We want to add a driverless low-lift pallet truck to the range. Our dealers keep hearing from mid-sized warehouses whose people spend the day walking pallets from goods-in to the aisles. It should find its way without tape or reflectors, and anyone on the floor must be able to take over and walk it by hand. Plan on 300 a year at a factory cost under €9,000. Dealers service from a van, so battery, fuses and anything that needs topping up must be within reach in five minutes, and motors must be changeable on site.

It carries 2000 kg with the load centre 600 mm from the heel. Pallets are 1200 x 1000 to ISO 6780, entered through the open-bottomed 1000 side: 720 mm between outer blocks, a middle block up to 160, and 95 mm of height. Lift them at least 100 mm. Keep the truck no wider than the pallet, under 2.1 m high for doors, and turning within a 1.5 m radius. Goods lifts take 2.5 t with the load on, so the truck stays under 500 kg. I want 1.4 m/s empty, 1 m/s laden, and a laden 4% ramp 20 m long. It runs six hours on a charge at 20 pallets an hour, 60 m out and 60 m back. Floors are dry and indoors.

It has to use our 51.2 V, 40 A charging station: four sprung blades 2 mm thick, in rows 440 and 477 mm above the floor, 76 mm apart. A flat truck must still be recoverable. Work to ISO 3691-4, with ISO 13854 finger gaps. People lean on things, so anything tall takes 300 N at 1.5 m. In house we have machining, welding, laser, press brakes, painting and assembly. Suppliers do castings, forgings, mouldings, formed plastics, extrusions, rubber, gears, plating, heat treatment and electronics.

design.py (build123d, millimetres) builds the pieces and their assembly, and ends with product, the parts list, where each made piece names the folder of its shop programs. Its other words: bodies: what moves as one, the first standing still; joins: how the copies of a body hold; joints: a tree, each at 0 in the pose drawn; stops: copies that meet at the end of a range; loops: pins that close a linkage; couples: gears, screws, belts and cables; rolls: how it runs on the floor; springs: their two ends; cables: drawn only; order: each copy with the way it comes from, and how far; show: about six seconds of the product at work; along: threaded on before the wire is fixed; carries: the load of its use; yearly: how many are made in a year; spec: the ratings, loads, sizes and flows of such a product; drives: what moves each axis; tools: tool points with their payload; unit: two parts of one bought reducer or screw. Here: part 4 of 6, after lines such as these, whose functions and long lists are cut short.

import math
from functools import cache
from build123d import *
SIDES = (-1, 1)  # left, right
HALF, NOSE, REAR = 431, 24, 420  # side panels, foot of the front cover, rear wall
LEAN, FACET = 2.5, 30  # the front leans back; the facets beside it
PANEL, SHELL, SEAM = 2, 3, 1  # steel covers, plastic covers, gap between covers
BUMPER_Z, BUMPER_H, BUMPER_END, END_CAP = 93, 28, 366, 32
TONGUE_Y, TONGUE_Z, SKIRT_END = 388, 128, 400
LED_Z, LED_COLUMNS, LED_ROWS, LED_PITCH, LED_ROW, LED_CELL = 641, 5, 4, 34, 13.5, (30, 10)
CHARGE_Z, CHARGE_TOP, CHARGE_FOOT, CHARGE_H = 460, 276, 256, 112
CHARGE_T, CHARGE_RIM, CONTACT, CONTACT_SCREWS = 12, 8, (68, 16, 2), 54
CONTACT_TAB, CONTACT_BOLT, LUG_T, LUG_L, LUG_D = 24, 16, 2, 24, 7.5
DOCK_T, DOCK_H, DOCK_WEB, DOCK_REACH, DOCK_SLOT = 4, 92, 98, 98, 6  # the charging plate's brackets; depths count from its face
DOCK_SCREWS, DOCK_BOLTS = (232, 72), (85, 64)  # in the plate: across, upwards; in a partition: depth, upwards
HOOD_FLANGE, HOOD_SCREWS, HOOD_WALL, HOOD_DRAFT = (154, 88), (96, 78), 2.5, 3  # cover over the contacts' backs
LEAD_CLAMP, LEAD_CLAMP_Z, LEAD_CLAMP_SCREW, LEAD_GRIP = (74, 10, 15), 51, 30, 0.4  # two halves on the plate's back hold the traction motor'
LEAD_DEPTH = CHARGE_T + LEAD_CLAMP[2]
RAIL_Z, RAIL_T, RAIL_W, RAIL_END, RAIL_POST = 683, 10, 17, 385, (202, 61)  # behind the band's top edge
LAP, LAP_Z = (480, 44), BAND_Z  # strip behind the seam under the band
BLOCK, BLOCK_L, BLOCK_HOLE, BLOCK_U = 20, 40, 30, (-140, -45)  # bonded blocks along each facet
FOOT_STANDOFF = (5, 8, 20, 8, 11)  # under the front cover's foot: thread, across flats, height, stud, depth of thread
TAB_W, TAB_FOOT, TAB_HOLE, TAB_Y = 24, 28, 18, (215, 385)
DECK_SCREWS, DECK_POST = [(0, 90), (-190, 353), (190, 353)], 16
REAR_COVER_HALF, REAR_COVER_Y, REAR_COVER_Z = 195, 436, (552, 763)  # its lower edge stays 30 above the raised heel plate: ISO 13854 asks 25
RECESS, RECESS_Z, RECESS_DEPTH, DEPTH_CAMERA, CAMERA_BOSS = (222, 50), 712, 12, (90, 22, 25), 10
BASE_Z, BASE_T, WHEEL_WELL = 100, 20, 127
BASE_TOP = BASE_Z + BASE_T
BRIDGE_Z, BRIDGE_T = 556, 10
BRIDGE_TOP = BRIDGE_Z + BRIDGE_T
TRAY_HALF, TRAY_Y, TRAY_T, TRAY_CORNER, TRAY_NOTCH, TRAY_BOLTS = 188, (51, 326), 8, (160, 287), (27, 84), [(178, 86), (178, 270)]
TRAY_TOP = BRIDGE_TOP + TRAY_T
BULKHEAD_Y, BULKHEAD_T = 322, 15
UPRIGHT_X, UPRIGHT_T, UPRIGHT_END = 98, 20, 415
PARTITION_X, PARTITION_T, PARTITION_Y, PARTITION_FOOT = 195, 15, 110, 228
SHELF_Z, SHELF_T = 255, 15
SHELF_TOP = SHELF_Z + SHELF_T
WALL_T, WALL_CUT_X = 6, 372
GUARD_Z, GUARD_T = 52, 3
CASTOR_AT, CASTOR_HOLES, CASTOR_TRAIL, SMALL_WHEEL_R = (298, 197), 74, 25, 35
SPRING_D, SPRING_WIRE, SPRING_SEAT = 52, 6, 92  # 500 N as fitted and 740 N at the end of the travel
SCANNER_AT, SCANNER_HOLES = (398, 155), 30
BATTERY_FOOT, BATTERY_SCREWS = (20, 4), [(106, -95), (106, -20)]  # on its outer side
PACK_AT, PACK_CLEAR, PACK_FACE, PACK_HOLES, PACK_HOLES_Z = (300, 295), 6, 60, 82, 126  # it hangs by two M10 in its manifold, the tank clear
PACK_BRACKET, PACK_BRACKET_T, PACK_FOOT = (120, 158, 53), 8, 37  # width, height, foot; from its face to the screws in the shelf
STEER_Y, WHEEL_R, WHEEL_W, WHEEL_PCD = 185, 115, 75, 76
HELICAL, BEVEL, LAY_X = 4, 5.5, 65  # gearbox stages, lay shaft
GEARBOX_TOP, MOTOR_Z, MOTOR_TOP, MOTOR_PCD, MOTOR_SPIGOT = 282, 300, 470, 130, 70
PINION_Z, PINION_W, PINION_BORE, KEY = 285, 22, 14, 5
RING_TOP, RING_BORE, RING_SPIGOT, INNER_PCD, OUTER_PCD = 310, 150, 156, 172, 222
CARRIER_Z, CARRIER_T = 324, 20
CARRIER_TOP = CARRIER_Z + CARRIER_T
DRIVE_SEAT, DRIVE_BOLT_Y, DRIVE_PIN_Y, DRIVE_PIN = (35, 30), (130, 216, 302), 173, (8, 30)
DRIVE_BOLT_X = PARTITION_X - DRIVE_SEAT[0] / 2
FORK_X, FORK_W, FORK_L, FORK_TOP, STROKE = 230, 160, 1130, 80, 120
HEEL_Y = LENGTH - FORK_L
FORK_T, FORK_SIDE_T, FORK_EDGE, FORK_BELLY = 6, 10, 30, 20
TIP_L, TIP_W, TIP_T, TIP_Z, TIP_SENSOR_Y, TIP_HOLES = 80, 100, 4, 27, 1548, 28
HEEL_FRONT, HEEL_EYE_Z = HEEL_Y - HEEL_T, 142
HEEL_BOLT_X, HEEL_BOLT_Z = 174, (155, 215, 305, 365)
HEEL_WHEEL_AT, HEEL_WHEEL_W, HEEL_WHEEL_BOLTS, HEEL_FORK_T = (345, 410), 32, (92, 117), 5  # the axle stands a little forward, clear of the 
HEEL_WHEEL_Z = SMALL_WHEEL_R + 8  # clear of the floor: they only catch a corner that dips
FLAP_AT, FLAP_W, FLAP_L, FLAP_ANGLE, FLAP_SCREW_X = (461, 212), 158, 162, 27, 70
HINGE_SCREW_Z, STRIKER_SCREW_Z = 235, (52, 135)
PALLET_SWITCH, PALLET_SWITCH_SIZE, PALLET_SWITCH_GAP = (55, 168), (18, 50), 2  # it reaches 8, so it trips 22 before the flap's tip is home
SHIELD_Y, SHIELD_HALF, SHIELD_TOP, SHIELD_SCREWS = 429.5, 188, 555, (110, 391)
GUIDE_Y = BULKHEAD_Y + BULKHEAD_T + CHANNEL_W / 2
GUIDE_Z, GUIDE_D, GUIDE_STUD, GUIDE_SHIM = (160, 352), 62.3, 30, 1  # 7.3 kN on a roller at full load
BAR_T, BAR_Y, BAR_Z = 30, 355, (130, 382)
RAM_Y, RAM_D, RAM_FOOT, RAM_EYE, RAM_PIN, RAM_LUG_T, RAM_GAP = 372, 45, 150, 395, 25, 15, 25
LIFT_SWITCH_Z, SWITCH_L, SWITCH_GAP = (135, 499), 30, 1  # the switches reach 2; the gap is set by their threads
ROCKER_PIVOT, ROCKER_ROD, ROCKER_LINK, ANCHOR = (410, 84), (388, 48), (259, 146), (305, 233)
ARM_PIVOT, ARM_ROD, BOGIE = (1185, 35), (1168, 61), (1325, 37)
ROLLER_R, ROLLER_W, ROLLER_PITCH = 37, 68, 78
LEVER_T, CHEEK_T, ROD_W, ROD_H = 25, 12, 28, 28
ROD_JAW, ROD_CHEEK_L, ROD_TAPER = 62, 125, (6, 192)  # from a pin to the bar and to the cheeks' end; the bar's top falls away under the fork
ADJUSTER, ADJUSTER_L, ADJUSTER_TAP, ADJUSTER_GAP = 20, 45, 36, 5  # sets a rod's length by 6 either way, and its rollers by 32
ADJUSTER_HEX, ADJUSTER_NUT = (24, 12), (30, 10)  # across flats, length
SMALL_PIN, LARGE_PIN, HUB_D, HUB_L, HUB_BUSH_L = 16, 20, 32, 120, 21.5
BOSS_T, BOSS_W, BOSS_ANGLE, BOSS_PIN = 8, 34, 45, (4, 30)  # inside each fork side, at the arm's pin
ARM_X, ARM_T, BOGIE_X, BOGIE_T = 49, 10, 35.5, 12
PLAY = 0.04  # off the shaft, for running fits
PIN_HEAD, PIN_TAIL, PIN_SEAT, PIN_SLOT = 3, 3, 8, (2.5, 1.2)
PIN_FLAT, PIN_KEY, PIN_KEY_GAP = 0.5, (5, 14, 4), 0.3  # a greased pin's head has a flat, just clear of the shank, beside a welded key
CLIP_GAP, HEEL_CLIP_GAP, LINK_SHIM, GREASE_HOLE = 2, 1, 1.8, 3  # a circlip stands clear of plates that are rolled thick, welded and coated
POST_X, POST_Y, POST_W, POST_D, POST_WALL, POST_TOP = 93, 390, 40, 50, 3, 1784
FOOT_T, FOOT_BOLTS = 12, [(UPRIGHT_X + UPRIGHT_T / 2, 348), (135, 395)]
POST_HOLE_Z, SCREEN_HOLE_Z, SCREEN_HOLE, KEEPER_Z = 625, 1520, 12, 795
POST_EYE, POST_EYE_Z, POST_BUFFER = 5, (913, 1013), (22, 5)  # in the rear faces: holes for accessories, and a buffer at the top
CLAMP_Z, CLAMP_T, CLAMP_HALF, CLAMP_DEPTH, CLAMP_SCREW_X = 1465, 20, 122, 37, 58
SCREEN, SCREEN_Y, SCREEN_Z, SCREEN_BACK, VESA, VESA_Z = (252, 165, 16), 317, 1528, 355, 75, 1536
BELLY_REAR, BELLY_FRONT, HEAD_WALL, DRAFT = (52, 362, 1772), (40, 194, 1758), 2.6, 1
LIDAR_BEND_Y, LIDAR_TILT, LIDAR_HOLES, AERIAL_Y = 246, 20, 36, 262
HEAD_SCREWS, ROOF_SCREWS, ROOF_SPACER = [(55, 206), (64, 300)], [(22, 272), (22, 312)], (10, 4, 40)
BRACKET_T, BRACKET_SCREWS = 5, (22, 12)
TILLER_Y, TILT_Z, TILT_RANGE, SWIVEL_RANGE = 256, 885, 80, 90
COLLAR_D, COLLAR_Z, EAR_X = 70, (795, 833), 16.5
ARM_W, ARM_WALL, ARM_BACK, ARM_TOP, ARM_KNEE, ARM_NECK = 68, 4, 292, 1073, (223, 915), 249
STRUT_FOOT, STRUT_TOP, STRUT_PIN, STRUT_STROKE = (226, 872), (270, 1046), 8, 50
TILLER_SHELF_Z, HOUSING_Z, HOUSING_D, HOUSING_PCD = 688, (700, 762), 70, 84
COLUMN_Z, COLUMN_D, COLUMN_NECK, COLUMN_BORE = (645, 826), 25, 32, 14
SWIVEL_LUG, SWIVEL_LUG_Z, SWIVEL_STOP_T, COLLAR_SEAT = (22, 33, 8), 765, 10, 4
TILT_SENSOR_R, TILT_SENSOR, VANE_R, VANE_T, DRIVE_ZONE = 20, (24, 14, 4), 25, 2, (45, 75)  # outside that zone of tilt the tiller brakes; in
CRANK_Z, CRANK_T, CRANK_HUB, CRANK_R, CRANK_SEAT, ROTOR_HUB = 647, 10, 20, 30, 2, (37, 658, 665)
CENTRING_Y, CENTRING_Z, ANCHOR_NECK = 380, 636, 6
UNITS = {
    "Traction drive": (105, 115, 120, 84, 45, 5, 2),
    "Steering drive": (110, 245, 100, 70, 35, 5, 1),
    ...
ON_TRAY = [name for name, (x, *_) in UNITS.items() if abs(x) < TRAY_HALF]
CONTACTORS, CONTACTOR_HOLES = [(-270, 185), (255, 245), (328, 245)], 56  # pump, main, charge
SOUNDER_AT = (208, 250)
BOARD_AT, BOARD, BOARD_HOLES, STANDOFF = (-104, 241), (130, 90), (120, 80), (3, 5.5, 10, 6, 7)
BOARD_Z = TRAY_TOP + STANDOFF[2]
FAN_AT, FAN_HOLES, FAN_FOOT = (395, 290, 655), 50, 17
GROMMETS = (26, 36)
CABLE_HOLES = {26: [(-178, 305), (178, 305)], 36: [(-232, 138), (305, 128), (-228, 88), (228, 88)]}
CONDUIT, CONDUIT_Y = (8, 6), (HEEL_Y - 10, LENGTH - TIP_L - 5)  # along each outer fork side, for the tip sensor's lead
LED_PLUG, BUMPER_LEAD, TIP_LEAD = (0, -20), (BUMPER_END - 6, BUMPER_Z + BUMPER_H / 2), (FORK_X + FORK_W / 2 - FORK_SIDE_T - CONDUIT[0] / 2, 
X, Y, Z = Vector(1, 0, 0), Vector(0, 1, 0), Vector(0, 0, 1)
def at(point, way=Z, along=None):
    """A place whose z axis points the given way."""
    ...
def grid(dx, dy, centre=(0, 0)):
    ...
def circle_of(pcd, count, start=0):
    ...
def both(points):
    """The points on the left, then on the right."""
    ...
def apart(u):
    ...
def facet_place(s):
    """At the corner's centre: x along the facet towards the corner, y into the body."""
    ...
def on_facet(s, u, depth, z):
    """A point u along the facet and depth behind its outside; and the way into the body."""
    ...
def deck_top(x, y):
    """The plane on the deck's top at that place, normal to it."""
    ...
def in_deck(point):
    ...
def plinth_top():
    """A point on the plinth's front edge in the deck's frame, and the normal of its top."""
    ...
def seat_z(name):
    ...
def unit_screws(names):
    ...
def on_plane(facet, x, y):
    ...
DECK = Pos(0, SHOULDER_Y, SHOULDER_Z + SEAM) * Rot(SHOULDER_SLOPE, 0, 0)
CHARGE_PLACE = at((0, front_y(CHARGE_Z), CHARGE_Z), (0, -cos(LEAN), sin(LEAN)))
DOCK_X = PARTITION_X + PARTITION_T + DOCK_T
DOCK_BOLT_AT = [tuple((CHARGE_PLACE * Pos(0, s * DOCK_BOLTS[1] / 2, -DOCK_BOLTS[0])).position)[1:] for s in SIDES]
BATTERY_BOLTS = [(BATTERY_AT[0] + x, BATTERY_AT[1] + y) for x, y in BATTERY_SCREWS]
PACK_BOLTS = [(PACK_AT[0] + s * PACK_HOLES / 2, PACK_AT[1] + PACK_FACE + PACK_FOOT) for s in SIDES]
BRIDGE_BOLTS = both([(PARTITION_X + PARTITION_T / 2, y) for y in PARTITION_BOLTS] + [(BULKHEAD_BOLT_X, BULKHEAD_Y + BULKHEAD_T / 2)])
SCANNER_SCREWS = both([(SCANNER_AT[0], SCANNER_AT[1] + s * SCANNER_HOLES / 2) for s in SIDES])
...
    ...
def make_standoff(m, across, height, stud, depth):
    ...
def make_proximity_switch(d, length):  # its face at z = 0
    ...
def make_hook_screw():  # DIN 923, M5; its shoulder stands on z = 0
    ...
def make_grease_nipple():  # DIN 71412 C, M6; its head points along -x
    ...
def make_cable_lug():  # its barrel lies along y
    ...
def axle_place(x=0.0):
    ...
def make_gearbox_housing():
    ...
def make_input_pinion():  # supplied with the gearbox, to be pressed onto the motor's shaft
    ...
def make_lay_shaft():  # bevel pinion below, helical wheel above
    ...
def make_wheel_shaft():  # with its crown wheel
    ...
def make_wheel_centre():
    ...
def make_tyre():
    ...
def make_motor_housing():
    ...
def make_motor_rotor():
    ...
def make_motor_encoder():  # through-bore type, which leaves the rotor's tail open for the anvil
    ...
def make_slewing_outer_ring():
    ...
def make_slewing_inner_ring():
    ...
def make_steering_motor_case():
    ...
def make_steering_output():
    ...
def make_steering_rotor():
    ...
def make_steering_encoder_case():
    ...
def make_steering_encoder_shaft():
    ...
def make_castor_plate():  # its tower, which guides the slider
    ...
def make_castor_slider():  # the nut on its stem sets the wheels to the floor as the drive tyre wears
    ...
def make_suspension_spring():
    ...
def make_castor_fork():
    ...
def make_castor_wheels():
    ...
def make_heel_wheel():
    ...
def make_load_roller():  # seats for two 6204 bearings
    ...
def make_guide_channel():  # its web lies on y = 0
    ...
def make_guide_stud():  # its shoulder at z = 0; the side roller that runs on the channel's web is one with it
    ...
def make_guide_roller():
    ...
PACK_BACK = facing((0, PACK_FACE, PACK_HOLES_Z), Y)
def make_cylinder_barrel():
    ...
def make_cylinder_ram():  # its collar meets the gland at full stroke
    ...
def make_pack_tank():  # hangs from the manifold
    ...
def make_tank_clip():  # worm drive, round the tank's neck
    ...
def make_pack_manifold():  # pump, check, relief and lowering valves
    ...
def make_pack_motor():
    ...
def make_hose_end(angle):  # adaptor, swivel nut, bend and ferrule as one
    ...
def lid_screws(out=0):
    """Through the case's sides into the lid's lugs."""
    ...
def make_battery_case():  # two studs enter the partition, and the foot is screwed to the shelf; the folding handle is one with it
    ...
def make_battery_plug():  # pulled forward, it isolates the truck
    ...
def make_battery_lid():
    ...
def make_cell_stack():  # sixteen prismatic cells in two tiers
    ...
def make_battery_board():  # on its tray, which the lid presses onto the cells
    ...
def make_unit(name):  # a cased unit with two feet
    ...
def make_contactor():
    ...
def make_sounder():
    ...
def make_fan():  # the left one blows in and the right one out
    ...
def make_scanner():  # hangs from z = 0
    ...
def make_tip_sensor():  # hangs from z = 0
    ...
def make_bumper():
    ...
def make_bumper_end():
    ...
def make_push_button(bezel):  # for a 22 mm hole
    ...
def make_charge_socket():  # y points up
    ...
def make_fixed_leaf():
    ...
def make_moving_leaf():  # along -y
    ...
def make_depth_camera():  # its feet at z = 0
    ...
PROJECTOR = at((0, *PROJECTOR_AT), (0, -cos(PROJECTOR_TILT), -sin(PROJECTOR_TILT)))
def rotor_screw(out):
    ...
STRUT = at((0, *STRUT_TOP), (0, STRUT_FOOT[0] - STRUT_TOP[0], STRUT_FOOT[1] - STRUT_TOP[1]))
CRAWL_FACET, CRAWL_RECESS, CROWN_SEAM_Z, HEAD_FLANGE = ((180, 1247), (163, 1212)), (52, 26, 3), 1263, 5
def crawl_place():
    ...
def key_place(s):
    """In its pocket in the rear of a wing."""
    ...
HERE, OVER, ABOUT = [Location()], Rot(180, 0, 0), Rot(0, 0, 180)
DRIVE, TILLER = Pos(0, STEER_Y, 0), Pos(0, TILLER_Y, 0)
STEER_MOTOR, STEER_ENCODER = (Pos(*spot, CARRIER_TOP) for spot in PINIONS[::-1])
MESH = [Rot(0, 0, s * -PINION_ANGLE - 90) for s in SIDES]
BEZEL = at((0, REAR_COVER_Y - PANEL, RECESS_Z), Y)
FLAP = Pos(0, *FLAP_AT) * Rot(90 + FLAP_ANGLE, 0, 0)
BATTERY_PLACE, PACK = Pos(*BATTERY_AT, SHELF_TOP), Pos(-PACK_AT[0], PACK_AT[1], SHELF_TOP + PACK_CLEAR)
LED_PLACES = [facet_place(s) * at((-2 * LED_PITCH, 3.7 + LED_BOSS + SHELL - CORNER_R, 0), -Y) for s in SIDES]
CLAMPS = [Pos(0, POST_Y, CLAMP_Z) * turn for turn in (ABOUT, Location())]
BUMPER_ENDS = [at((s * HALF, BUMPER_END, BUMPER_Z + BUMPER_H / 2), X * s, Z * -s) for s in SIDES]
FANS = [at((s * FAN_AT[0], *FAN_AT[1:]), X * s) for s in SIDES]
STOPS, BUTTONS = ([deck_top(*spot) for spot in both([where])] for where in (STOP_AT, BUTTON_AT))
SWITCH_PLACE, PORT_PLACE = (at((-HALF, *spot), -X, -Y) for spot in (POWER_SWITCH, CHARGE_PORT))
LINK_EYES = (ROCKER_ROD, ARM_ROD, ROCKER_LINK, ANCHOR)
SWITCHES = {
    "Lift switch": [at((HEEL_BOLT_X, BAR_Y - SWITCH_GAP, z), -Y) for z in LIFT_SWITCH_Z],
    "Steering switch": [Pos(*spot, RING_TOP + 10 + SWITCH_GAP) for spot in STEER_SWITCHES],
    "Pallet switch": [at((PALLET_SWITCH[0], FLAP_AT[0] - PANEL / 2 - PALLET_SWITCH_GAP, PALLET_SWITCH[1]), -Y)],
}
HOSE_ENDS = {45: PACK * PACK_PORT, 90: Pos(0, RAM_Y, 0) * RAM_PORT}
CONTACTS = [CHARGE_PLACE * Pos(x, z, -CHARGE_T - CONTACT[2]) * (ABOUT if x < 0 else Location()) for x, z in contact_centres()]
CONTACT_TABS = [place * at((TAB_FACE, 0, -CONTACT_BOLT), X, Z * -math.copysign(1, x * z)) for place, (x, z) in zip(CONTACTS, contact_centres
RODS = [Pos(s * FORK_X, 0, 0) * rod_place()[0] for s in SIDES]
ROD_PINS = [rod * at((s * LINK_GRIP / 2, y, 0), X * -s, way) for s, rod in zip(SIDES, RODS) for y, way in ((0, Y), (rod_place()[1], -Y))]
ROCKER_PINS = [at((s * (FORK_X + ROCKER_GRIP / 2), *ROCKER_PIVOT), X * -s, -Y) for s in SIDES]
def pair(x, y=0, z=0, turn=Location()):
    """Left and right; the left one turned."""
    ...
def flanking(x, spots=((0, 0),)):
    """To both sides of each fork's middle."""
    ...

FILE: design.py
def opposed(x, spots):
    """To both sides of each fork's middle, looking away from it."""
    return [at((s * FORK_X + k * x, *spot), X * k) for s in SIDES for spot in spots for k in SIDES]


def inward(x, spots):
    """At x on each side, looking towards the middle."""
    return [at((s * x, *spot), X * -s) for s in SIDES for spot in spots]


def outward(x, spots):
    return [at((s * x, *spot), X * s) for s in SIDES for spot in spots]


def upon(places, points, z=0, turn=Location()):
    return [place * Pos(*spot[:2], z) * turn for place in places for spot in points]


def on_top(points, z):
    return upon(HERE, points, z)


def from_below(points, z):
    return upon(HERE, points, z, OVER)


def from_aft(points, y):
    return [at((x, y, z), Y) for x, z in points]


def from_ahead(points, y):
    return [at((x, y, z), -Y) for x, z in points]


CENTRE = [(0, 0)]
AT = {
    # chassis
    "Base plate": HERE,
    "Bulkhead": HERE,
    "Upright": pair(UPRIGHT_X + UPRIGHT_T / 2),
    "Guide channel": [Pos(s * (UPRIGHT_X + UPRIGHT_T), GUIDE_Y, 0) * Rot(0, 0, -90 * s) for s in SIDES],
    "Partition": pair(PARTITION_X + PARTITION_T / 2),
    "Shelf": pair(0, 0, SHELF_Z + SHELF_T / 2, Rot(0, 180, 0)),
    "Rear wall": pair(0, REAR - WALL_T / 2, 0, ABOUT),
    "Anchor lug": pair(FORK_X),
    "Cylinder lug": pair((RAM_GAP + RAM_LUG_T) / 2),
    "Drive seat": pair(DRIVE_BOLT_X),
    "Drive pin": on_top(DRIVE_PINS, CARRIER_Z + DRIVE_PIN[1] / 2),
    "Skirt": HERE,
    "Foot guard": HERE,
    "Guard plate": pair(0, 0, GUARD_Z - GUARD_T / 2, Rot(0, 180, 0)),
    "Guard tab": GUARD_TABS,
    "Guard screw": upon(GUARD_TABS, [(-TAB_HOLE, 0)], PANEL),
    "Bridge plate": HERE,
    "Rail post": pair(*RAIL_POST, BRIDGE_TOP),
    "Band rail": HERE,
    "Front deck post": on_top(DECK_SCREWS[:1], RAIL_Z + RAIL_T),
    "Rear deck post": on_top(DECK_SCREWS[1:], BRIDGE_TOP),
    "Bridge screw": on_top(BRIDGE_BOLTS, BRIDGE_TOP),
    "Drive tray": HERE,
    "Tray screw": on_top(both(TRAY_BOLTS), TRAY_TOP),
    "Small grommet": on_top(CABLE_HOLES[GROMMETS[0]], BRIDGE_TOP),
    "Large grommet": on_top(CABLE_HOLES[GROMMETS[1]], BRIDGE_TOP),
    "Castor plate": pair(*CASTOR_AT),
    "Castor slider": pair(*CASTOR_AT),
    "Suspension spring": pair(*CASTOR_AT, SPRING_SEAT),
    "Castor fork": pair(*CASTOR_AT),
    "Castor wheels": [at((x, y - CASTOR_TRAIL, SMALL_WHEEL_R), X) for x, y in both([CASTOR_AT])],
    "Castor screw": from_below(both(grid(CASTOR_HOLES, CASTOR_HOLES, CASTOR_AT)), BASE_Z - 5),
    "Scanner": pair(*SCANNER_AT, BASE_Z),
    "Scanner screw": on_top(SCANNER_SCREWS, BASE_TOP),
    "Bumper": HERE,
    "Bumper end": BUMPER_ENDS,
    "Bumper screw": upon(BUMPER_ENDS, [(0, END_CAP - 10)], 3),
    "Skirt nut": upon(BUMPER_ENDS, [(0, END_CAP - 10)], -PANEL, OVER),
    # steering and traction
    "Drive plate": HERE,
    "Drive bolt": on_top(DRIVE_BOLTS, CARRIER_TOP),
    "Slewing inner ring": [DRIVE],
    "Slewing outer ring": [DRIVE],
    "Inner ring screw": on_top(INNER_BOLTS, CARRIER_TOP),
    "Outer ring screw": upon([DRIVE], OUTER_BOLTS, RING_TOP - 9),
    "Steering dog": upon([DRIVE], [(0, OUTER_PCD / 2)], RING_TOP),
    "Steering stop": from_below(STEER_STOPS, CARRIER_Z),
    "Steering motor case": [STEER_MOTOR],
    "Steering rotor": [STEER_MOTOR],
    "Steering output": [STEER_MOTOR * MESH[1]],
    "Steering encoder case": [STEER_ENCODER],
    "Steering encoder shaft": [STEER_ENCODER * MESH[0]],
    "Flange screw": upon([STEER_ENCODER, STEER_MOTOR], nose_screws(), 8),
    "Steering pinion": [Pos(*spot, PINION_Z) * turn for spot, turn in zip(PINIONS, MESH)],
    "Pinion washer": from_below(PINIONS, PINION_Z),
    "Pinion screw": from_below(PINIONS, PINION_Z - 1.2),
    "Gearbox housing": [DRIVE],
    "Input pinion": [DRIVE],
    "Lay shaft": [DRIVE * Pos(LAY_X, 0, 0)],
    "Lay shaft bearing": upon([DRIVE], [(LAY_X, 0)], 182) + upon([DRIVE], [(LAY_X, 0)], 228),
    "Wheel shaft": [DRIVE],
    "Taper bearing": [DRIVE * axle_place(x) for x in (44, 90)],
    "Shaft seal": [DRIVE * axle_place(34)],
    "Wheel centre": [DRIVE],
    "Tyre": [DRIVE],
    "Wheel screw": upon([DRIVE * axle_place(13)], circle_of(WHEEL_PCD, 5), 0, OVER),
    "Motor housing": [DRIVE],
    "Motor stator": [DRIVE * Pos(0, 0, 335)],
    "Motor rotor": [DRIVE],
    "Motor bearing": [DRIVE * Pos(0, 0, z) for z in (MOTOR_Z + 6, MOTOR_TOP - 16)],
    "Motor brake": [DRIVE * Pos(0, 0, MOTOR_TOP)],
    "Motor encoder": [DRIVE],
    "Motor screw": upon([DRIVE], circle_of(MOTOR_PCD, 4, 45), MOTOR_Z + 12),
    # lift
    "Guide bar": pair(HEEL_BOLT_X),
    "Guide shim": inward(HEEL_BOLT_X - BAR_T / 2, GUIDES),
    "Guide stud": (STUDS := inward(HEEL_BOLT_X - BAR_T / 2 - GUIDE_SHIM, GUIDES)),
    "Guide roller": STUDS,
    "Stud washer": outward(HEEL_BOLT_X + BAR_T / 2, GUIDES),
    "Stud screw": outward(HEEL_BOLT_X + BAR_T / 2 + 3, GUIDES),
    "Heel bolt": from_aft(both([(HEEL_BOLT_X, z) for z in HEEL_BOLT_Z]), HEEL_Y),
    "Cylinder barrel": [Pos(0, RAM_Y, 0)],
    "Cylinder ram": [Pos(0, RAM_Y, 0)],
    "Cylinder pin": [at((RAM_GRIP / 2, RAM_Y, z), -X) for z in (RAM_FOOT, RAM_EYE)],
    "Cylinder clip": [at((-RAM_GRIP / 2 - CLIP_GAP - 0.05, RAM_Y, z), -X) for z in (RAM_FOOT, RAM_EYE)],
    "Pin screw": [pin_screw(z, (RAM_PIN - PLAY) / 2 + 12, (RAM_GAP + RAM_LUG_T) / 2) for z in (RAM_FOOT, RAM_EYE)],
    "Pack tank": [PACK],
    "Tank clip": [PACK],
    "Pack manifold": [PACK],
    "Pack motor": [PACK],
    "Pack bracket": [PACK * Pos(0, PACK_FACE, -PACK_CLEAR)],
    "Manifold screw": upon([PACK * PACK_BACK.location], apart(PACK_HOLES / 2), PACK_BRACKET_T),
    "Pack screw": on_top([(-x, y) for x, y in PACK_BOLTS], SHELF_TOP + PACK_BRACKET_T),
    "Pack hose end": [HOSE_ENDS[45]],
    "Cylinder hose end": [HOSE_ENDS[90]],
    # carriage and forks
    "Heel plate": HERE,

    "Ram lug": pair((RAM_GAP + RAM_LUG_T) / 2),
    "Ram pad": HERE,
    "Rocker lug": flanking((ROCKER_GRIP - CHEEK_T) / 2),
    "Fork top": pair(FORK_X),
    "Fork side": flanking((FORK_W - FORK_SIDE_T) / 2),
    "Fork boss": (BOSSES := flanking(FORK_W / 2 - FORK_SIDE_T - BOSS_T / 2)),
    "Conduit": from_aft(both([TIP_LEAD]), CONDUIT_Y[0]),
    "Tip wall": pair(FORK_X),
    "Tip sole": pair(FORK_X),
    "Tip sensor": pair(FORK_X, TIP_SENSOR_Y, FORK_TOP - FORK_T),
    "Tip screw": on_top(both(grid(TIP_HOLES, TIP_HOLES, (FORK_X, TIP_SENSOR_Y))), FORK_TOP),
    "Heel wheel fork": pair(HEEL_WHEEL_AT[0]),
    "Heel fork screw": from_aft(both([(HEEL_WHEEL_AT[0], z) for z in HEEL_WHEEL_BOLTS]), HEEL_Y),
    "Heel fork nut": from_ahead(both([(HEEL_WHEEL_AT[0], z) for z in HEEL_WHEEL_BOLTS]), HEEL_FRONT - HEEL_FORK_T),
    "Heel wheel": inward(HEEL_WHEEL_AT[0], [(HEEL_WHEEL_AT[1], HEEL_WHEEL_Z)]),
    "Heel axle": inward(HEEL_WHEEL_AT[0] + HEEL_GRIP / 2, [(HEEL_WHEEL_AT[1], HEEL_WHEEL_Z)]),
    "Heel axle clip": inward(HEEL_WHEEL_AT[0] - HEEL_GRIP / 2 - HEEL_CLIP_GAP - 0.05, [(HEEL_WHEEL_AT[1], HEEL_WHEEL_Z)]),
    "Shield": HERE,
    "Shield screw": from_ahead(both([SHIELD_SCREWS]), HEEL_FRONT - PANEL),
    "Shield nut": from_ahead(hatch_screws(), SHIELD_Y - PANEL),
    "Hatch": HERE,
    "Hatch screw": from_aft(hatch_screws(), SHIELD_Y + 1),
    "Striker plate": HERE,
    "Fixed leaf": HERE,
    "Striker screw": from_aft(both([(FLAP_SCREW_X, z) for z in STRIKER_SCREW_Z]), HEEL_Y + PANEL),
    "Hinge screw": from_aft(both([(FLAP_SCREW_X, HINGE_SCREW_Z)]), HEEL_Y + PANEL),
    "Moving leaf": [FLAP],
    "Pallet flap": [FLAP * Pos(0, 0, -PANEL / 2)],
    # linkage
    "Rocker": pair(FORK_X),
    "Rocker bush": opposed(LEVER_T / 2, [ROCKER_PIVOT]),
    "Rocker eye bush": opposed(LEVER_T / 2, [ROCKER_ROD]),
    "Link bush": opposed(LEVER_T / 2, [ROCKER_LINK]),
    "Rocker pin": ROCKER_PINS,
    "Rocker key": upon(ROCKER_PINS, [(LARGE_PIN / 2 + PIN_FLAT + PIN_KEY_GAP, 0)], 0, OVER),
    "Rocker clip": inward(FORK_X - ROCKER_GRIP / 2 - CLIP_GAP - 0.05, [ROCKER_PIVOT]),
    "Rocker nipple": outward(FORK_X + ROCKER_GRIP / 2 + PIN_HEAD, [ROCKER_PIVOT]),
    "Anchor bush": opposed(LEVER_T / 2, [ANCHOR]),
    "Link plate": flanking((ROD_W + CHEEK_T) / 2),
    "Link pin": inward(FORK_X + LINK_GRIP / 2, LINK_EYES[2:]),
    "Link shim": inward(FORK_X - LINK_GRIP / 2, LINK_EYES[2:]),
    "Link clip": inward(FORK_X - LINK_GRIP / 2 - CLIP_GAP - 0.05, LINK_EYES[2:]),
    "Push rod": RODS,
    "Rod block": RODS,
    "Rod adjuster": [rod * at((0, ADJUSTER_Y, 0), Y) for rod in RODS],
    "Block lock nut": [rod * at((0, ROD_CHEEK_L, 0), Y) for rod in RODS],
    "Rod lock nut": [rod * at((0, ROD_START, 0), -Y) for rod in RODS],
    "Rod cheek": [place * rod_place()[0] * end for place in flanking((ROD_W + CHEEK_T) / 2) for end in (Location(), Pos(0, rod_place()[1], 0) * ABOUT)],
    "Rod pin": ROD_PINS,
    "Rod key": upon(ROD_PINS, [(SMALL_PIN / 2 + PIN_FLAT + PIN_KEY_GAP, 0)], 0, OVER),
    "Rod clip": inward(FORK_X - LINK_GRIP / 2 - CLIP_GAP - 0.05, LINK_EYES[:2]),
    "Rod nipple": outward(FORK_X + LINK_GRIP / 2 + PIN_HEAD, LINK_EYES[:2]),
    "Arm hub": inward(FORK_X, [ARM_PIVOT]),
    "Arm cheek": flanking(ARM_X + ARM_T / 2),
    "Arm web": pair(FORK_X),
    "Arm lug": pair(FORK_X),
    "Hub bush": opposed(HUB_L / 2, [ARM_PIVOT]),
    "Lug bush": opposed(LEVER_T / 2, [ARM_ROD]),
    "Cheek bush": opposed(ARM_X + ARM_T, [BOGIE]),
    "Arm pin": [at((s * FORK_X, *ARM_PIVOT), X, Y) for s in SIDES],
    "Spring pin": [place * boss_pin(BOSS_PIN[1] / 2) for place in BOSSES],
    "Bogie plate": flanking(BOGIE_X + BOGIE_T / 2, [BOGIE]),
    "Shoulder screw": opposed(BOGIE_X + BOGIE_T + 13, [BOGIE]),
    "Roller axle": inward(FORK_X, ROLLERS := [(y, BOGIE[1]) for y in ROLLER_Y]),
    "Axle set screw": [at((s * FORK_X + k * (BOGIE_X + BOGIE_T / 2), BOGIE[0] + end * (ROLLER_PITCH / 2 + 20), BOGIE[1]), Y * end) for s in SIDES for k in SIDES for end in SIDES],
    "Roller shim": opposed(ROLLER_W / 2, ROLLERS),
    "Roller bearing inner": opposed(ROLLER_W / 2 - 14, ROLLERS),
    "Roller bearing outer": opposed(ROLLER_W / 2 - 14, ROLLERS),
    "Load roller": inward(FORK_X, ROLLERS),
    # battery and electronics
    "Battery case": [BATTERY_PLACE],
    "Battery lid": [BATTERY_PLACE],
    "Lid screw": [BATTERY_PLACE * place for place in lid_screws()],
    "Cell stack": [BATTERY_PLACE * Pos(0, 0, 3)],
    "Battery board": [BATTERY_PLACE * Pos(0, 0, 247)],
    "Battery plug": [BATTERY_PLACE],
    "Battery screw": on_top(BATTERY_BOLTS, SHELF_TOP + BATTERY_FOOT[1]),
    **{name: on_top([unit], seat_z(name)) for name, unit in UNITS.items()},
    "Contactor": on_top(CONTACTORS, BRIDGE_TOP),
    "Sounder": on_top([SOUNDER_AT], BRIDGE_TOP),
    "Unit screw": on_top(UNIT_SCREWS, BRIDGE_TOP + 3),
    "Tray unit screw": on_top(unit_screws(ON_TRAY), TRAY_TOP + 3),
    "Standoff": on_top(grid(*BOARD_HOLES, BOARD_AT), TRAY_TOP),
    "Control board": on_top([BOARD_AT], BOARD_Z),
    "Board screw": on_top(grid(*BOARD_HOLES, BOARD_AT), BOARD_Z + 1.6),
    "Fan bracket": pair(*FAN_AT[:2], BRIDGE_TOP, ABOUT),
    "Fan nut": upon(FANS, grid(FAN_HOLES, FAN_HOLES), -PANEL, OVER),
    "Fan": FANS,
    "Fan screw": upon(FANS, grid(FAN_HOLES, FAN_HOLES), 25),
    "Fan bracket screw": on_top(FAN_SCREWS, BRIDGE_TOP + PANEL),
    **SWITCHES,
    "Lift switch nut": from_aft([(HEEL_BOLT_X, z) for z in LIFT_SWITCH_Z], BULKHEAD_Y + BULKHEAD_T),
    "Steering switch nut": on_top(STEER_SWITCHES, CARRIER_TOP),
    "Pallet switch nut": from_ahead([PALLET_SWITCH], HEEL_FRONT),
    # covers
    "Front cover": HERE,
    "Band": HERE,
    "Lap strip": [CHARGE_PLACE * Pos(0, LAP_Z - CHARGE_Z, -SHELL)],
    "Cover block": [Pos(on_facet(s, u, SHELL, BRIDGE_TOP)[0]) * Rot(0, 0, s * FACET) for s in SIDES for u in BLOCK_U],
    "Foot block": [Pos(on_facet(s, BLOCK_U[0], SHELL, FOOT_BLOCK_Z)[0]) * Rot(0, 0, s * FACET) for s in SIDES],
    "Foot standoff": on_top(FOOT_SCREWS, BASE_TOP),
    "Foot screw": on_top(FOOT_SCREWS, FOOT_BLOCK_Z + BLOCK),
    "Block screw": on_top(BLOCK_SCREWS, BRIDGE_TOP + BLOCK),
    "Charging plate": [CHARGE_PLACE],
    "Charging contact": CONTACTS,
    "Contact screw": upon([CHARGE_PLACE], contact_screws(), -CHARGE_T - CONTACT[2], OVER),
    "Cable lug": CONTACT_TABS,
    "Lug screw": upon(CONTACT_TABS, CENTRE, -CONTACT[2], OVER),
    "Lug nut": upon(CONTACT_TABS, CENTRE, LUG_T),
    "Contact cover": [CHARGE_PLACE],
    "Contact cover screw": upon([CHARGE_PLACE], grid(*HOOD_SCREWS), -CHARGE_T - HOOD_WALL, OVER),
    "Lead clamp": [CHARGE_PLACE * Pos(0, LEAD_CLAMP_Z, -LEAD_DEPTH) * Rot(turn, 0, 0) for turn in (0, 180)],
    "Lead clamp screw": upon([CHARGE_PLACE], both([(LEAD_CLAMP_SCREW, LEAD_CLAMP_Z)]), -LEAD_DEPTH - LEAD_CLAMP[2], OVER),
    "Dock bracket": [CHARGE_PLACE * ABOUT, CHARGE_PLACE],
    "Dock screw": upon([CHARGE_PLACE], grid(*DOCK_SCREWS), -CHARGE_T - DOCK_T, OVER),
    "Dock bolt": outward(DOCK_X, DOCK_BOLT_AT),
    "LED lens": [facet_place(s) for s in SIDES],
    "LED board": LED_PLACES,
    "LED screw": upon(LED_PLACES, [(u + 2 * LED_PITCH, 0) for u, _ in led_screws()], 0, OVER),
    "Left panel": HERE,
    "Right panel": HERE,
    "Panel tab": [pair(HALF - PANEL, y, BRIDGE_TOP, ABOUT)[k] for k in range(2) for y in TAB_Y],
    "Hook screw": on_top(SIDE_TABS, BRIDGE_TOP),
    "Tab screw": on_top(REAR_TABS, BRIDGE_TOP + PANEL),
    "Panel tongue": pair(HALF - 1.5 * PANEL, TONGUE_Y, TONGUE_Z),
    "Tongue nut": inward(HALF - 2 * PANEL, [(TONGUE_Y, TONGUE_Z)]),
    "Tongue screw": outward(HALF, [(TONGUE_Y, TONGUE_Z)]),
    "Power switch": [SWITCH_PLACE],
    "Power switch nut": upon([SWITCH_PLACE], CENTRE, -PANEL, OVER),
    "Charge socket": [PORT_PLACE],
    "Socket nut": upon([PORT_PLACE], CENTRE, -PANEL, OVER),
    "Camera cover": HERE,
    "Cover cap": HERE,
    "Camera cover tab": [place * ABOUT for place in pair(REAR_COVER_HALF, REAR_TABS[0][1], BRIDGE_TOP, ABOUT)],
    "Camera bezel": [BEZEL],
    "Depth camera": upon([BEZEL], CENTRE, 2 - RECESS_DEPTH - CAMERA_BOSS),
    "Depth camera screw": upon([BEZEL], depth_camera_screws(), -RECESS_DEPTH - CAMERA_BOSS, OVER),
    "Deck": [DECK],
    "Deck sill": [DECK * at(on_plane(plinth_top(), 0, in_deck((0, POST_FRONT, KEEPER_Z)).Y), plinth_top()[1])],
    "Deck screw": [deck_top(*spot) for spot in DECK_SCREWS],
    "Stop cup": STOPS,
    "Stop head": STOPS,
    "Stop nut": upon(STOPS, CENTRE, -SHELL, OVER),
    "Deck button": BUTTONS,
    "Button nut": upon(BUTTONS, CENTRE, -SHELL, OVER),
    "Deck keeper": pair(POST_X, POST_FRONT, KEEPER_Z),
    "Keeper screw": from_ahead(both([(POST_X + s * 10, KEEPER_Z + 12) for s in SIDES]), POST_FRONT - 8),
    # mast and head
    "Mast foot": HERE,
    "Left post": [Pos(-POST_X, POST_Y, 0)],
    "Right post": [Pos(POST_X, POST_Y, 0)],
    "Post grommet": inward(POST_INNER, [(POST_Y, POST_HOLE_Z)]),
    "Screen grommet": inward(POST_INNER, [(POST_Y, SCREEN_HOLE_Z)]),
    "Tiller shelf": HERE,
    "Mast crown": HERE,
    "Long mast screw": on_top(both(FOOT_BOLTS[:1]), FOOT_TOP),
    "Short mast screw": on_top(both(FOOT_BOLTS[1:]), FOOT_TOP),
    "Mast clamp": CLAMPS,
    "Clamp screw": [place * at((-CLAMP_SCREW_X, CLAMP_DEPTH + 1, CLAMP_T / 2), Y) for place in CLAMPS],
    "Rear light": from_aft([(0, CLAMP_Z + CLAMP_T / 2)], POST_Y + CLAMP_DEPTH + 1),
    "Post buffer": from_aft(both([(POST_X, POST_TOP - POST_BUFFER[0] / 2)]), POST_Y + POST_D / 2),
    "Screen bracket": HERE,
    "Screen bracket screw": on_top(both([(16, POST_Y - 16)]), CLAMP_Z + CLAMP_T + 2.5),
    "Screen case": HERE,
    "Screen glass": HERE,
    "Screen screw": from_aft(grid(VESA, VESA, (0, VESA_Z)), SCREEN_BACK + 2.5),
    "Sensor bracket": HERE,
    "Sensor bracket screw": on_top(bracket_screws(), POST_TOP + BRACKET_T),
    "Lidar": [LIDAR],
    "Lidar screw": upon([LIDAR], grid(LIDAR_HOLES, LIDAR_HOLES), BRACKET_T),
    "Head top": HERE,
    "Roof screw": from_below(both(ROOF_SCREWS), POST_TOP),
    "Roof spacer": on_top(both(ROOF_SCREWS), POST_TOP + BRACKET_T),
    "Head bottom": HERE,
    "Head screw": [Pos(foot - Z * HEAD_WALL) * OVER for foot in head_pillars()],
    "Head camera": [TOP_CAMERA, FRONT_CAMERA],
    "Lamp base": LAMPS,
    "Lamp lens": LAMPS,
    "Lamp screw": upon(LAMPS, apart(38), 3),
    "Lamp nut": upon(LAMPS, apart(38), -HEAD_WALL, OVER),
    "Projector": HERE,
    "Projector lens": [PROJECTOR],
    "Projector screw": upon([YOKE], apart(14), 3),
    "Projector nut": upon([YOKE], apart(14), -HEAD_WALL, OVER),
    "Aerial": [AERIAL],
    "Aerial nut": upon([AERIAL], CENTRE, -HEAD_WALL, OVER),
    # tiller
    "Tiller housing": [TILLER],
    "Housing screw": on_top(HOUSING_BOLTS, HOUSING_Z[0] + 8),
    "Column bearing outer": (COLUMN_SEATS := [TILLER * Pos(0, 0, z) for z in (HOUSING_Z[0], HOUSING_Z[1] - 12)]),
    "Column bearing inner": COLUMN_SEATS,
    "Tiller column": [TILLER],
    "Column clip": upon([TILLER], CENTRE, HOUSING_Z[0] - 1.25),
    "Swivel lug": upon([TILLER], CENTRE, SWIVEL_LUG_Z),
    "Swivel stop": upon([TILLER], CENTRE, HOUSING_Z[1]),
    "Swivel stop screw": upon([TILLER], SWIVEL_SCREWS, HOUSING_Z[1] + SWIVEL_STOP_T),
    "Swivel encoder": upon([TILLER], CENTRE, TILLER_SHELF_Z),
    "Encoder screw": from_below(encoder_screws(), TILLER_SHELF_Z - 3),
    "Swivel rotor": [TILLER],
    "Rotor screw": [TILLER * rotor_screw((COLUMN_D - PLAY) / 2 + 6)],
    "Centring crank": [TILLER],
    "Crank screw": [TILLER * crank_screw(COLUMN_D / 2 - CRANK_SEAT + 10)],
    "Crank anchor": from_below([(0, TILLER_Y + CRANK_R)], CRANK_Z),
    "Shelf anchor": from_below([(0, CENTRING_Y)], TILLER_SHELF_Z),
    "Centring spring": [at((0, CENTRING_ENDS[0], CENTRING_Z), Y)],
    "Tiller collar": [TILLER],
    "Collar screw": [TILLER * place * Pos(0, 0, (COLUMN_NECK - COLLAR_D) / 2 - COLLAR_SEAT + 20) for place in collar_screws()],
    "Tiller ear": pair(EAR_X + CHEEK_T / 2),
    "Ear bush": outward(EAR_X + CHEEK_T, [(TILLER_Y, TILT_Z)]),
    "Tilt sensor": inward(EAR_X, [(TILLER_Y, TILT_Z - TILT_SENSOR_R)]),
    "Tilt sensor screw": inward(EAR_X - TILT_SENSOR[2], tilt_sensor_screws()),
    "Tilt pin": [at((0, TILLER_Y, TILT_Z), X)],
    "Tilt clip": [at((s * (EAR_X - 1.52), TILLER_Y, TILT_Z), X * s, Z * s) for s in SIDES],
    "Tiller arm": HERE,
    "Arm top": HERE,
    "Arm bridge": [arm_cover_place()],
    "Tilt vane": pair(EAR_X - TILT_SENSOR[2] - SWITCH_GAP - VANE_T / 2),
    "Arm cover": [arm_cover_place()],
    "Arm cover nut": inward(ARM_W / 2 - ARM_WALL - 0.2 - PANEL, arm_screws()),
    "Arm cover screw": outward(ARM_W / 2, arm_screws()),
    "Strut tube": [STRUT],
    "Strut rod": [STRUT],
    "Strut foot pin": [at((27.5, *STRUT_FOOT), X)],
    "Strut top pin": [at((ARM_W / 2 + 1, *STRUT_TOP), X)],
    "Short spacer": outward(3.3, [STRUT_FOOT]),
    "Long spacer": outward(3.5, [STRUT_TOP]),
    "Tiller head": HERE,
    "Belly button": HERE,
    "Left throttle": HERE,
    "Right throttle": HERE,
    "Crawl button": [crawl_place() * Pos(0, 0, -CRAWL_RECESS[2])],
    "Lift key": [key_place(s) for s in SIDES],
    "Head bolt": from_below(head_bolts(), ARM_TOP - 6),
}

if __name__ == "__main__":
    assembly = Compound(children=[
        *[place * make_base_plate() for place in AT["Base plate"]],  # Base plate
        *[place * make_bulkhead() for place in AT["Bulkhead"]],  # Bulkhead
        *[place * make_upright() for place in AT["Upright"]],  # Upright
        *[place * make_guide_channel() for place in AT["Guide channel"]],  # Guide channel
        *[place * make_partition() for place in AT["Partition"]],  # Partition
        *[place * make_shelf() for place in AT["Shelf"]],  # Shelf
        *[place * make_rear_wall() for place in AT["Rear wall"]],  # Rear wall
        *[place * make_anchor_lug() for place in AT["Anchor lug"]],  # Anchor lug
        *[place * make_cylinder_lug() for place in AT["Cylinder lug"]],  # Cylinder lug
        *[place * make_drive_seat() for place in AT["Drive seat"]],  # Drive seat
        *[place * make_dowel(*DRIVE_PIN) for place in AT["Drive pin"]],  # Drive pin
        *[place * make_skirt() for place in AT["Skirt"]],  # Skirt
        *[place * make_foot_guard() for place in AT["Foot guard"]],  # Foot guard
        *[place * make_guard_plate() for place in AT["Guard plate"]],  # Guard plate
        *[place * make_cover_tab() for place in AT["Guard tab"]],  # Guard tab
        *[place * make_cap_screw(5, 10) for place in AT["Guard screw"]],  # Guard screw
        *[place * make_bridge_plate() for place in AT["Bridge plate"]],  # Bridge plate
        *[place * make_rail_post() for place in AT["Rail post"]],  # Rail post
        *[place * make_band_rail() for place in AT["Band rail"]],  # Band rail
        *[place * make_front_deck_post() for place in AT["Front deck post"]],  # Front deck post
        *[place * make_rear_deck_post() for place in AT["Rear deck post"]],  # Rear deck post
        *[place * make_cap_screw(6, 20) for place in AT["Bridge screw"]],  # Bridge screw
        *[place * make_drive_tray() for place in AT["Drive tray"]],  # Drive tray
        *[place * make_cap_screw(6, 16) for place in AT["Tray screw"]],  # Tray screw
        *[place * make_grommet(GROMMETS[0], BRIDGE_T) for place in AT["Small grommet"]],  # Small grommet
        *[place * make_grommet(GROMMETS[1], BRIDGE_T) for place in AT["Large grommet"]],  # Large grommet
        *[place * make_castor_plate() for place in AT["Castor plate"]],  # Castor plate
        *[place * make_castor_slider() for place in AT["Castor slider"]],  # Castor slider
        *[place * make_suspension_spring() for place in AT["Suspension spring"]],  # Suspension spring
        *[place * make_castor_fork() for place in AT["Castor fork"]],  # Castor fork
        *[place * make_castor_wheels() for place in AT["Castor wheels"]],  # Castor wheels
        *[place * make_cap_screw(8, 20) for place in AT["Castor screw"]],  # Castor screw
        *[place * make_scanner() for place in AT["Scanner"]],  # Scanner
        *[place * make_cap_screw(5, 25) for place in AT["Scanner screw"]],  # Scanner screw
        *[place * make_bumper() for place in AT["Bumper"]],  # Bumper
        *[place * make_bumper_end() for place in AT["Bumper end"]],  # Bumper end
        *[place * make_button_screw(4, 8) for place in AT["Bumper screw"]],  # Bumper screw
        *[place * make_clinch_nut() for place in AT["Skirt nut"]],  # Skirt nut
        *[place * make_drive_plate() for place in AT["Drive plate"]],  # Drive plate
        *[place * make_cap_screw(10, 40) for place in AT["Drive bolt"]],  # Drive bolt
        *[place * make_slewing_inner_ring() for place in AT["Slewing inner ring"]],  # Slewing inner ring
        *[place * make_slewing_outer_ring() for place in AT["Slewing outer ring"]],  # Slewing outer ring
        *[place * make_cap_screw(8, 35) for place in AT["Inner ring screw"]],  # Inner ring screw
        *[place * make_cap_screw(8, 30) for place in AT["Outer ring screw"]],  # Outer ring screw
        *[place * make_cap_screw(10, 12) for place in AT["Steering dog"]],  # Steering dog
        *[place * make_cap_screw(10, 12) for place in AT["Steering stop"]],  # Steering stop
        *[place * make_steering_motor_case() for place in AT["Steering motor case"]],  # Steering motor case
        *[place * make_steering_rotor() for place in AT["Steering rotor"]],  # Steering rotor
        *[place * make_steering_output() for place in AT["Steering output"]],  # Steering output

        *[place * make_steering_encoder_case() for place in AT["Steering encoder case"]],  # Steering encoder case
        *[place * make_steering_encoder_shaft() for place in AT["Steering encoder shaft"]],  # Steering encoder shaft
        *[place * make_cap_screw(5, 20) for place in AT["Flange screw"]],  # Flange screw
        *[place * make_steering_pinion() for place in AT["Steering pinion"]],  # Steering pinion
        *[place * make_ring(20, 5.3, 1.2) for place in AT["Pinion washer"]],  # Pinion washer
        *[place * make_cap_screw(5, 12) for place in AT["Pinion screw"]],  # Pinion screw
        *[place * make_gearbox_housing() for place in AT["Gearbox housing"]],  # Gearbox housing
        *[place * make_input_pinion() for place in AT["Input pinion"]],  # Input pinion
        *[place * make_lay_shaft() for place in AT["Lay shaft"]],  # Lay shaft
        *[place * make_ring(37, 20, 9) for place in AT["Lay shaft bearing"]],  # Lay shaft bearing
        *[place * make_wheel_shaft() for place in AT["Wheel shaft"]],  # Wheel shaft
        *[place * make_ring(62, 30, 17) for place in AT["Taper bearing"]],  # Taper bearing
        *[place * make_ring(52, 30, 7) for place in AT["Shaft seal"]],  # Shaft seal
        *[place * make_wheel_centre() for place in AT["Wheel centre"]],  # Wheel centre
        *[place * make_tyre() for place in AT["Tyre"]],  # Tyre
        *[place * make_cap_screw(10, 20) for place in AT["Wheel screw"]],  # Wheel screw
        *[place * make_motor_housing() for place in AT["Motor housing"]],  # Motor housing
        *[place * make_ring(100, 62, 105) for place in AT["Motor stator"]],  # Motor stator
        *[place * make_motor_rotor() for place in AT["Motor rotor"]],  # Motor rotor
        *[place * make_ring(40, 20, 12) for place in AT["Motor bearing"]],  # Motor bearing
        *[place * make_ring(104, 22, 38) for place in AT["Motor brake"]],  # Motor brake
        *[place * make_motor_encoder() for place in AT["Motor encoder"]],  # Motor encoder
        *[place * make_cap_screw(6, 25) for place in AT["Motor screw"]],  # Motor screw
        *[place * make_guide_bar() for place in AT["Guide bar"]],  # Guide bar
        *[place * make_ring(42, GUIDE_STUD, GUIDE_SHIM) for place in AT["Guide shim"]],  # Guide shim
        *[place * make_guide_stud() for place in AT["Guide stud"]],  # Guide stud
        *[place * make_guide_roller() for place in AT["Guide roller"]],  # Guide roller
        *[place * make_ring(40, 10.5, 3) for place in AT["Stud washer"]],  # Stud washer
        *[place * make_button_screw(10, 25) for place in AT["Stud screw"]],  # Stud screw
        *[place * make_countersunk_screw(10, 35) for place in AT["Heel bolt"]],  # Heel bolt
        *[place * make_cylinder_barrel() for place in AT["Cylinder barrel"]],  # Cylinder barrel
        *[place * make_cylinder_ram() for place in AT["Cylinder ram"]],  # Cylinder ram
        *[place * make_cylinder_pin() for place in AT["Cylinder pin"]],  # Cylinder pin
        *[place * make_circlip(25) for place in AT["Cylinder clip"]],  # Cylinder clip
        *[place * make_set_screw(6, 12) for place in AT["Pin screw"]],  # Pin screw
        *[place * make_pack_tank() for place in AT["Pack tank"]],  # Pack tank
        *[place * make_tank_clip() for place in AT["Tank clip"]],  # Tank clip
        *[place * make_pack_manifold() for place in AT["Pack manifold"]],  # Pack manifold
        *[place * make_pack_motor() for place in AT["Pack motor"]],  # Pack motor
        *[place * make_pack_bracket() for place in AT["Pack bracket"]],  # Pack bracket
        *[place * make_cap_screw(10, 25) for place in AT["Manifold screw"]],  # Manifold screw
        *[place * make_cap_screw(10, 20) for place in AT["Pack screw"]],  # Pack screw
        *[place * make_hose_end(45) for place in AT["Pack hose end"]],  # Pack hose end
        *[place * make_hose_end(90) for place in AT["Cylinder hose end"]],  # Cylinder hose end
        *[place * make_heel_plate() for place in AT["Heel plate"]],  # Heel plate
        *[place * make_ram_lug() for place in AT["Ram lug"]],  # Ram lug
        *[place * make_ram_pad() for place in AT["Ram pad"]],  # Ram pad
        *[place * make_rocker_lug() for place in AT["Rocker lug"]],  # Rocker lug
        *[place * make_fork_top() for place in AT["Fork top"]],  # Fork top
        *[place * make_fork_side() for place in AT["Fork side"]],  # Fork side
        *[place * make_fork_boss() for place in AT["Fork boss"]],  # Fork boss
        *[place * make_conduit() for place in AT["Conduit"]],  # Conduit
        *[place * make_tip_wall() for place in AT["Tip wall"]],  # Tip wall
        *[place * make_tip_sole() for place in AT["Tip sole"]],  # Tip sole
        *[place * make_tip_sensor() for place in AT["Tip sensor"]],  # Tip sensor
        *[place * make_countersunk_screw(4, 12) for place in AT["Tip screw"]],  # Tip screw
        *[place * make_heel_wheel_fork() for place in AT["Heel wheel fork"]],  # Heel wheel fork
        *[place * make_countersunk_screw(8, 35) for place in AT["Heel fork screw"]],  # Heel fork screw
        *[place * make_lock_nut() for place in AT["Heel fork nut"]],  # Heel fork nut
        *[place * make_heel_wheel() for place in AT["Heel wheel"]],  # Heel wheel
        *[place * make_heel_axle() for place in AT["Heel axle"]],  # Heel axle
        *[place * make_circlip(12) for place in AT["Heel axle clip"]],  # Heel axle clip
        *[place * make_shield() for place in AT["Shield"]],  # Shield
        *[place * make_button_screw(5, 8) for place in AT["Shield screw"]],  # Shield screw
        *[place * make_clinch_nut() for place in AT["Shield nut"]],  # Shield nut
        *[place * make_hatch() for place in AT["Hatch"]],  # Hatch
        *[place * make_button_screw(4, 5) for place in AT["Hatch screw"]],  # Hatch screw
        *[place * make_striker_plate() for place in AT["Striker plate"]],  # Striker plate
        *[place * make_fixed_leaf() for place in AT["Fixed leaf"]],  # Fixed leaf
        *[place * make_button_screw(5, 12) for place in AT["Striker screw"]],  # Striker screw
        *[place * make_button_screw(5, 12) for place in AT["Hinge screw"]],  # Hinge screw
        *[place * make_moving_leaf() for place in AT["Moving leaf"]],  # Moving leaf
        *[place * make_pallet_flap() for place in AT["Pallet flap"]],  # Pallet flap
        *[place * make_rocker() for place in AT["Rocker"]],  # Rocker
        *[place * make_bush(20) for place in AT["Rocker bush"]],  # Rocker bush
        *[place * make_bush(16) for place in AT["Rocker eye bush"]],  # Rocker eye bush
        *[place * make_bush(16) for place in AT["Link bush"]],  # Link bush
        *[place * make_rocker_pin() for place in AT["Rocker pin"]],  # Rocker pin
        *[place * make_pin_key() for place in AT["Rocker key"]],  # Rocker key
        *[place * make_circlip(20) for place in AT["Rocker clip"]],  # Rocker clip
        *[place * make_grease_nipple() for place in AT["Rocker nipple"]],  # Rocker nipple
        *[place * make_bush(16) for place in AT["Anchor bush"]],  # Anchor bush
        *[place * make_link_plate() for place in AT["Link plate"]],  # Link plate
        *[place * make_link_pin() for place in AT["Link pin"]],  # Link pin
        *[place * make_ring(22, SMALL_PIN, LINK_SHIM) for place in AT["Link shim"]],  # Link shim
        *[place * make_circlip(16) for place in AT["Link clip"]],  # Link clip
        *[place * make_push_rod() for place in AT["Push rod"]],  # Push rod
        *[place * make_rod_block() for place in AT["Rod block"]],  # Rod block
        *[place * make_rod_adjuster() for place in AT["Rod adjuster"]],  # Rod adjuster
        *[place * make_nut(ADJUSTER_NUT[0], ADJUSTER, ADJUSTER_NUT[1]) for place in AT["Block lock nut"]],  # Block lock nut
        *[place * make_nut(ADJUSTER_NUT[0], ADJUSTER, ADJUSTER_NUT[1]) for place in AT["Rod lock nut"]],  # Rod lock nut
        *[place * make_rod_cheek() for place in AT["Rod cheek"]],  # Rod cheek
        *[place * make_rod_pin() for place in AT["Rod pin"]],  # Rod pin
        *[place * make_pin_key() for place in AT["Rod key"]],  # Rod key
        *[place * make_circlip(16) for place in AT["Rod clip"]],  # Rod clip
        *[place * make_grease_nipple() for place in AT["Rod nipple"]],  # Rod nipple
        *[place * make_arm_hub() for place in AT["Arm hub"]],  # Arm hub
        *[place * make_arm_cheek() for place in AT["Arm cheek"]],  # Arm cheek
        *[place * make_arm_web() for place in AT["Arm web"]],  # Arm web
        *[place * make_arm_lug() for place in AT["Arm lug"]],  # Arm lug
        *[place * make_bush(20, HUB_BUSH_L) for place in AT["Hub bush"]],  # Hub bush
        *[place * make_bush(16) for place in AT["Lug bush"]],  # Lug bush
        *[place * make_bush(16) for place in AT["Cheek bush"]],  # Cheek bush
        *[place * make_arm_pin() for place in AT["Arm pin"]],  # Arm pin
        *[place * make_spring_pin(*BOSS_PIN) for place in AT["Spring pin"]],  # Spring pin
        *[place * make_bogie_plate() for place in AT["Bogie plate"]],  # Bogie plate
        *[place * make_shoulder_screw() for place in AT["Shoulder screw"]],  # Shoulder screw
        *[place * make_roller_axle() for place in AT["Roller axle"]],  # Roller axle
        *[place * make_set_screw(6, 10) for place in AT["Axle set screw"]],  # Axle set screw
        *[place * make_ring(28, 20, 1.5) for place in AT["Roller shim"]],  # Roller shim
        *[place * make_ring(28.6, 20, 14) for place in AT["Roller bearing inner"]],  # Roller bearing inner
        *[place * make_ring(47, 28.6, 14) for place in AT["Roller bearing outer"]],  # Roller bearing outer
        *[place * make_load_roller() for place in AT["Load roller"]],  # Load roller
        *[place * make_battery_case() for place in AT["Battery case"]],  # Battery case
        *[place * make_battery_lid() for place in AT["Battery lid"]],  # Battery lid
        *[place * make_button_screw(4, 10) for place in AT["Lid screw"]],  # Lid screw
        *[place * make_cell_stack() for place in AT["Cell stack"]],  # Cell stack
        *[place * make_battery_board() for place in AT["Battery board"]],  # Battery board
        *[place * make_battery_plug() for place in AT["Battery plug"]],  # Battery plug
        *[place * make_cap_screw(6, 16) for place in AT["Battery screw"]],  # Battery screw
        *[place * make_unit("Traction drive") for place in AT["Traction drive"]],  # Traction drive
        *[place * make_unit("Steering drive") for place in AT["Steering drive"]],  # Steering drive
        *[place * make_unit("Safety controller") for place in AT["Safety controller"]],  # Safety controller
        *[place * make_unit("Computer") for place in AT["Computer"]],  # Computer
        *[place * make_unit("Ethernet switch") for place in AT["Ethernet switch"]],  # Ethernet switch
        *[place * make_unit("Converter 24 V") for place in AT["Converter 24 V"]],  # Converter 24 V
        *[place * make_unit("Converter 12 V") for place in AT["Converter 12 V"]],  # Converter 12 V
        *[place * make_unit("Main fuse") for place in AT["Main fuse"]],  # Main fuse
        *[place * make_unit("Branch fuses") for place in AT["Branch fuses"]],  # Branch fuses
        *[place * make_unit("Minus busbar") for place in AT["Minus busbar"]],  # Minus busbar
        *[place * make_unit("Supply terminals") for place in AT["Supply terminals"]],  # Supply terminals
        *[place * make_unit("CAN hub") for place in AT["CAN hub"]],  # CAN hub
        *[place * make_unit("Sensor box") for place in AT["Sensor box"]],  # Sensor box
        *[place * make_unit("Precharge relay") for place in AT["Precharge relay"]],  # Precharge relay
        *[place * make_contactor() for place in AT["Contactor"]],  # Contactor
        *[place * make_sounder() for place in AT["Sounder"]],  # Sounder
        *[place * make_cap_screw(4, 10) for place in AT["Unit screw"]],  # Unit screw
        *[place * make_cap_screw(4, 10) for place in AT["Tray unit screw"]],  # Tray unit screw
        *[place * make_standoff(*STANDOFF) for place in AT["Standoff"]],  # Standoff
        *[place * make_control_board() for place in AT["Control board"]],  # Control board
        *[place * make_button_screw(3, 6) for place in AT["Board screw"]],  # Board screw
        *[place * make_fan_bracket() for place in AT["Fan bracket"]],  # Fan bracket
        *[place * make_clinch_nut() for place in AT["Fan nut"]],  # Fan nut
        *[place * make_fan() for place in AT["Fan"]],  # Fan
        *[place * make_cap_screw(4, 30) for place in AT["Fan screw"]],  # Fan screw
        *[place * make_cap_screw(5, 10) for place in AT["Fan bracket screw"]],  # Fan bracket screw
        *[place * make_proximity_switch(8, SWITCH_L) for place in AT["Lift switch"]],  # Lift switch
        *[place * make_proximity_switch(8, SWITCH_L) for place in AT["Steering switch"]],  # Steering switch
        *[place * make_proximity_switch(*PALLET_SWITCH_SIZE) for place in AT["Pallet switch"]],  # Pallet switch
        *[place * make_nut(13, 8, 4) for place in AT["Lift switch nut"]],  # Lift switch nut
        *[place * make_nut(13, 8, 4) for place in AT["Steering switch nut"]],  # Steering switch nut
        *[place * make_nut(24, PALLET_SWITCH_SIZE[0], 4) for place in AT["Pallet switch nut"]],  # Pallet switch nut
        *[place * make_front_cover() for place in AT["Front cover"]],  # Front cover
        *[place * make_band() for place in AT["Band"]],  # Band
        *[place * make_lap_strip() for place in AT["Lap strip"]],  # Lap strip
        *[place * make_cover_block() for place in AT["Cover block"]],  # Cover block
        *[place * make_cover_block() for place in AT["Foot block"]],  # Foot block
        *[place * make_standoff(*FOOT_STANDOFF) for place in AT["Foot standoff"]],  # Foot standoff
        *[place * make_cap_screw(5, 30) for place in AT["Foot screw"]],  # Foot screw
        *[place * make_cap_screw(5, 30) for place in AT["Block screw"]],  # Block screw
        *[place * make_charging_plate() for place in AT["Charging plate"]],  # Charging plate
        *[place * make_charging_contact() for place in AT["Charging contact"]],  # Charging contact
        *[place * make_tapping_screw(9.5) for place in AT["Contact screw"]],  # Contact screw
        *[place * make_cable_lug() for place in AT["Cable lug"]],  # Cable lug
        *[place * make_cap_screw(5, 12) for place in AT["Lug screw"]],  # Lug screw
        *[place * make_nut(8, 5, 4.7) for place in AT["Lug nut"]],  # Lug nut
        *[place * make_contact_cover() for place in AT["Contact cover"]],  # Contact cover
        *[place * make_tapping_screw(9.5) for place in AT["Contact cover screw"]],  # Contact cover screw
        *[place * make_lead_clamp() for place in AT["Lead clamp"]],  # Lead clamp
        *[place * make_tapping_screw(38) for place in AT["Lead clamp screw"]],  # Lead clamp screw
        *[place * make_dock_bracket() for place in AT["Dock bracket"]],  # Dock bracket
        *[place * make_tapping_screw(13) for place in AT["Dock screw"]],  # Dock screw
        *[place * make_cap_screw(6, 16) for place in AT["Dock bolt"]],  # Dock bolt
        *[place * make_led_lens() for place in AT["LED lens"]],  # LED lens
        *[place * make_led_board() for place in AT["LED board"]],  # LED board
        *[place * make_tapping_screw(9.5) for place in AT["LED screw"]],  # LED screw
        *[place * make_left_panel() for place in AT["Left panel"]],  # Left panel
        *[place * make_right_panel() for place in AT["Right panel"]],  # Right panel
        *[place * make_panel_tab() for place in AT["Panel tab"]],  # Panel tab
        *[place * make_hook_screw() for place in AT["Hook screw"]],  # Hook screw
        *[place * make_cap_screw(5, 10) for place in AT["Tab screw"]],  # Tab screw
        *[place * make_panel_tongue() for place in AT["Panel tongue"]],  # Panel tongue
        *[place * make_clinch_nut() for place in AT["Tongue nut"]],  # Tongue nut
        *[place * make_button_screw(4, 8) for place in AT["Tongue screw"]],  # Tongue screw
        *[place * make_push_button(38) for place in AT["Power switch"]],  # Power switch
        *[place * make_nut(27, 22, 4) for place in AT["Power switch nut"]],  # Power switch nut
        *[place * make_charge_socket() for place in AT["Charge socket"]],  # Charge socket
        *[place * make_nut(46, 40, 5) for place in AT["Socket nut"]],  # Socket nut
        *[place * make_camera_cover() for place in AT["Camera cover"]],  # Camera cover
        *[place * make_cover_cap() for place in AT["Cover cap"]],  # Cover cap
        *[place * make_cover_tab() for place in AT["Camera cover tab"]],  # Camera cover tab
        *[place * make_camera_bezel() for place in AT["Camera bezel"]],  # Camera bezel
        *[place * make_depth_camera() for place in AT["Depth camera"]],  # Depth camera
        *[place * make_tapping_screw(9.5) for place in AT["Depth camera screw"]],  # Depth camera screw
        *[place * make_deck() for place in AT["Deck"]],  # Deck
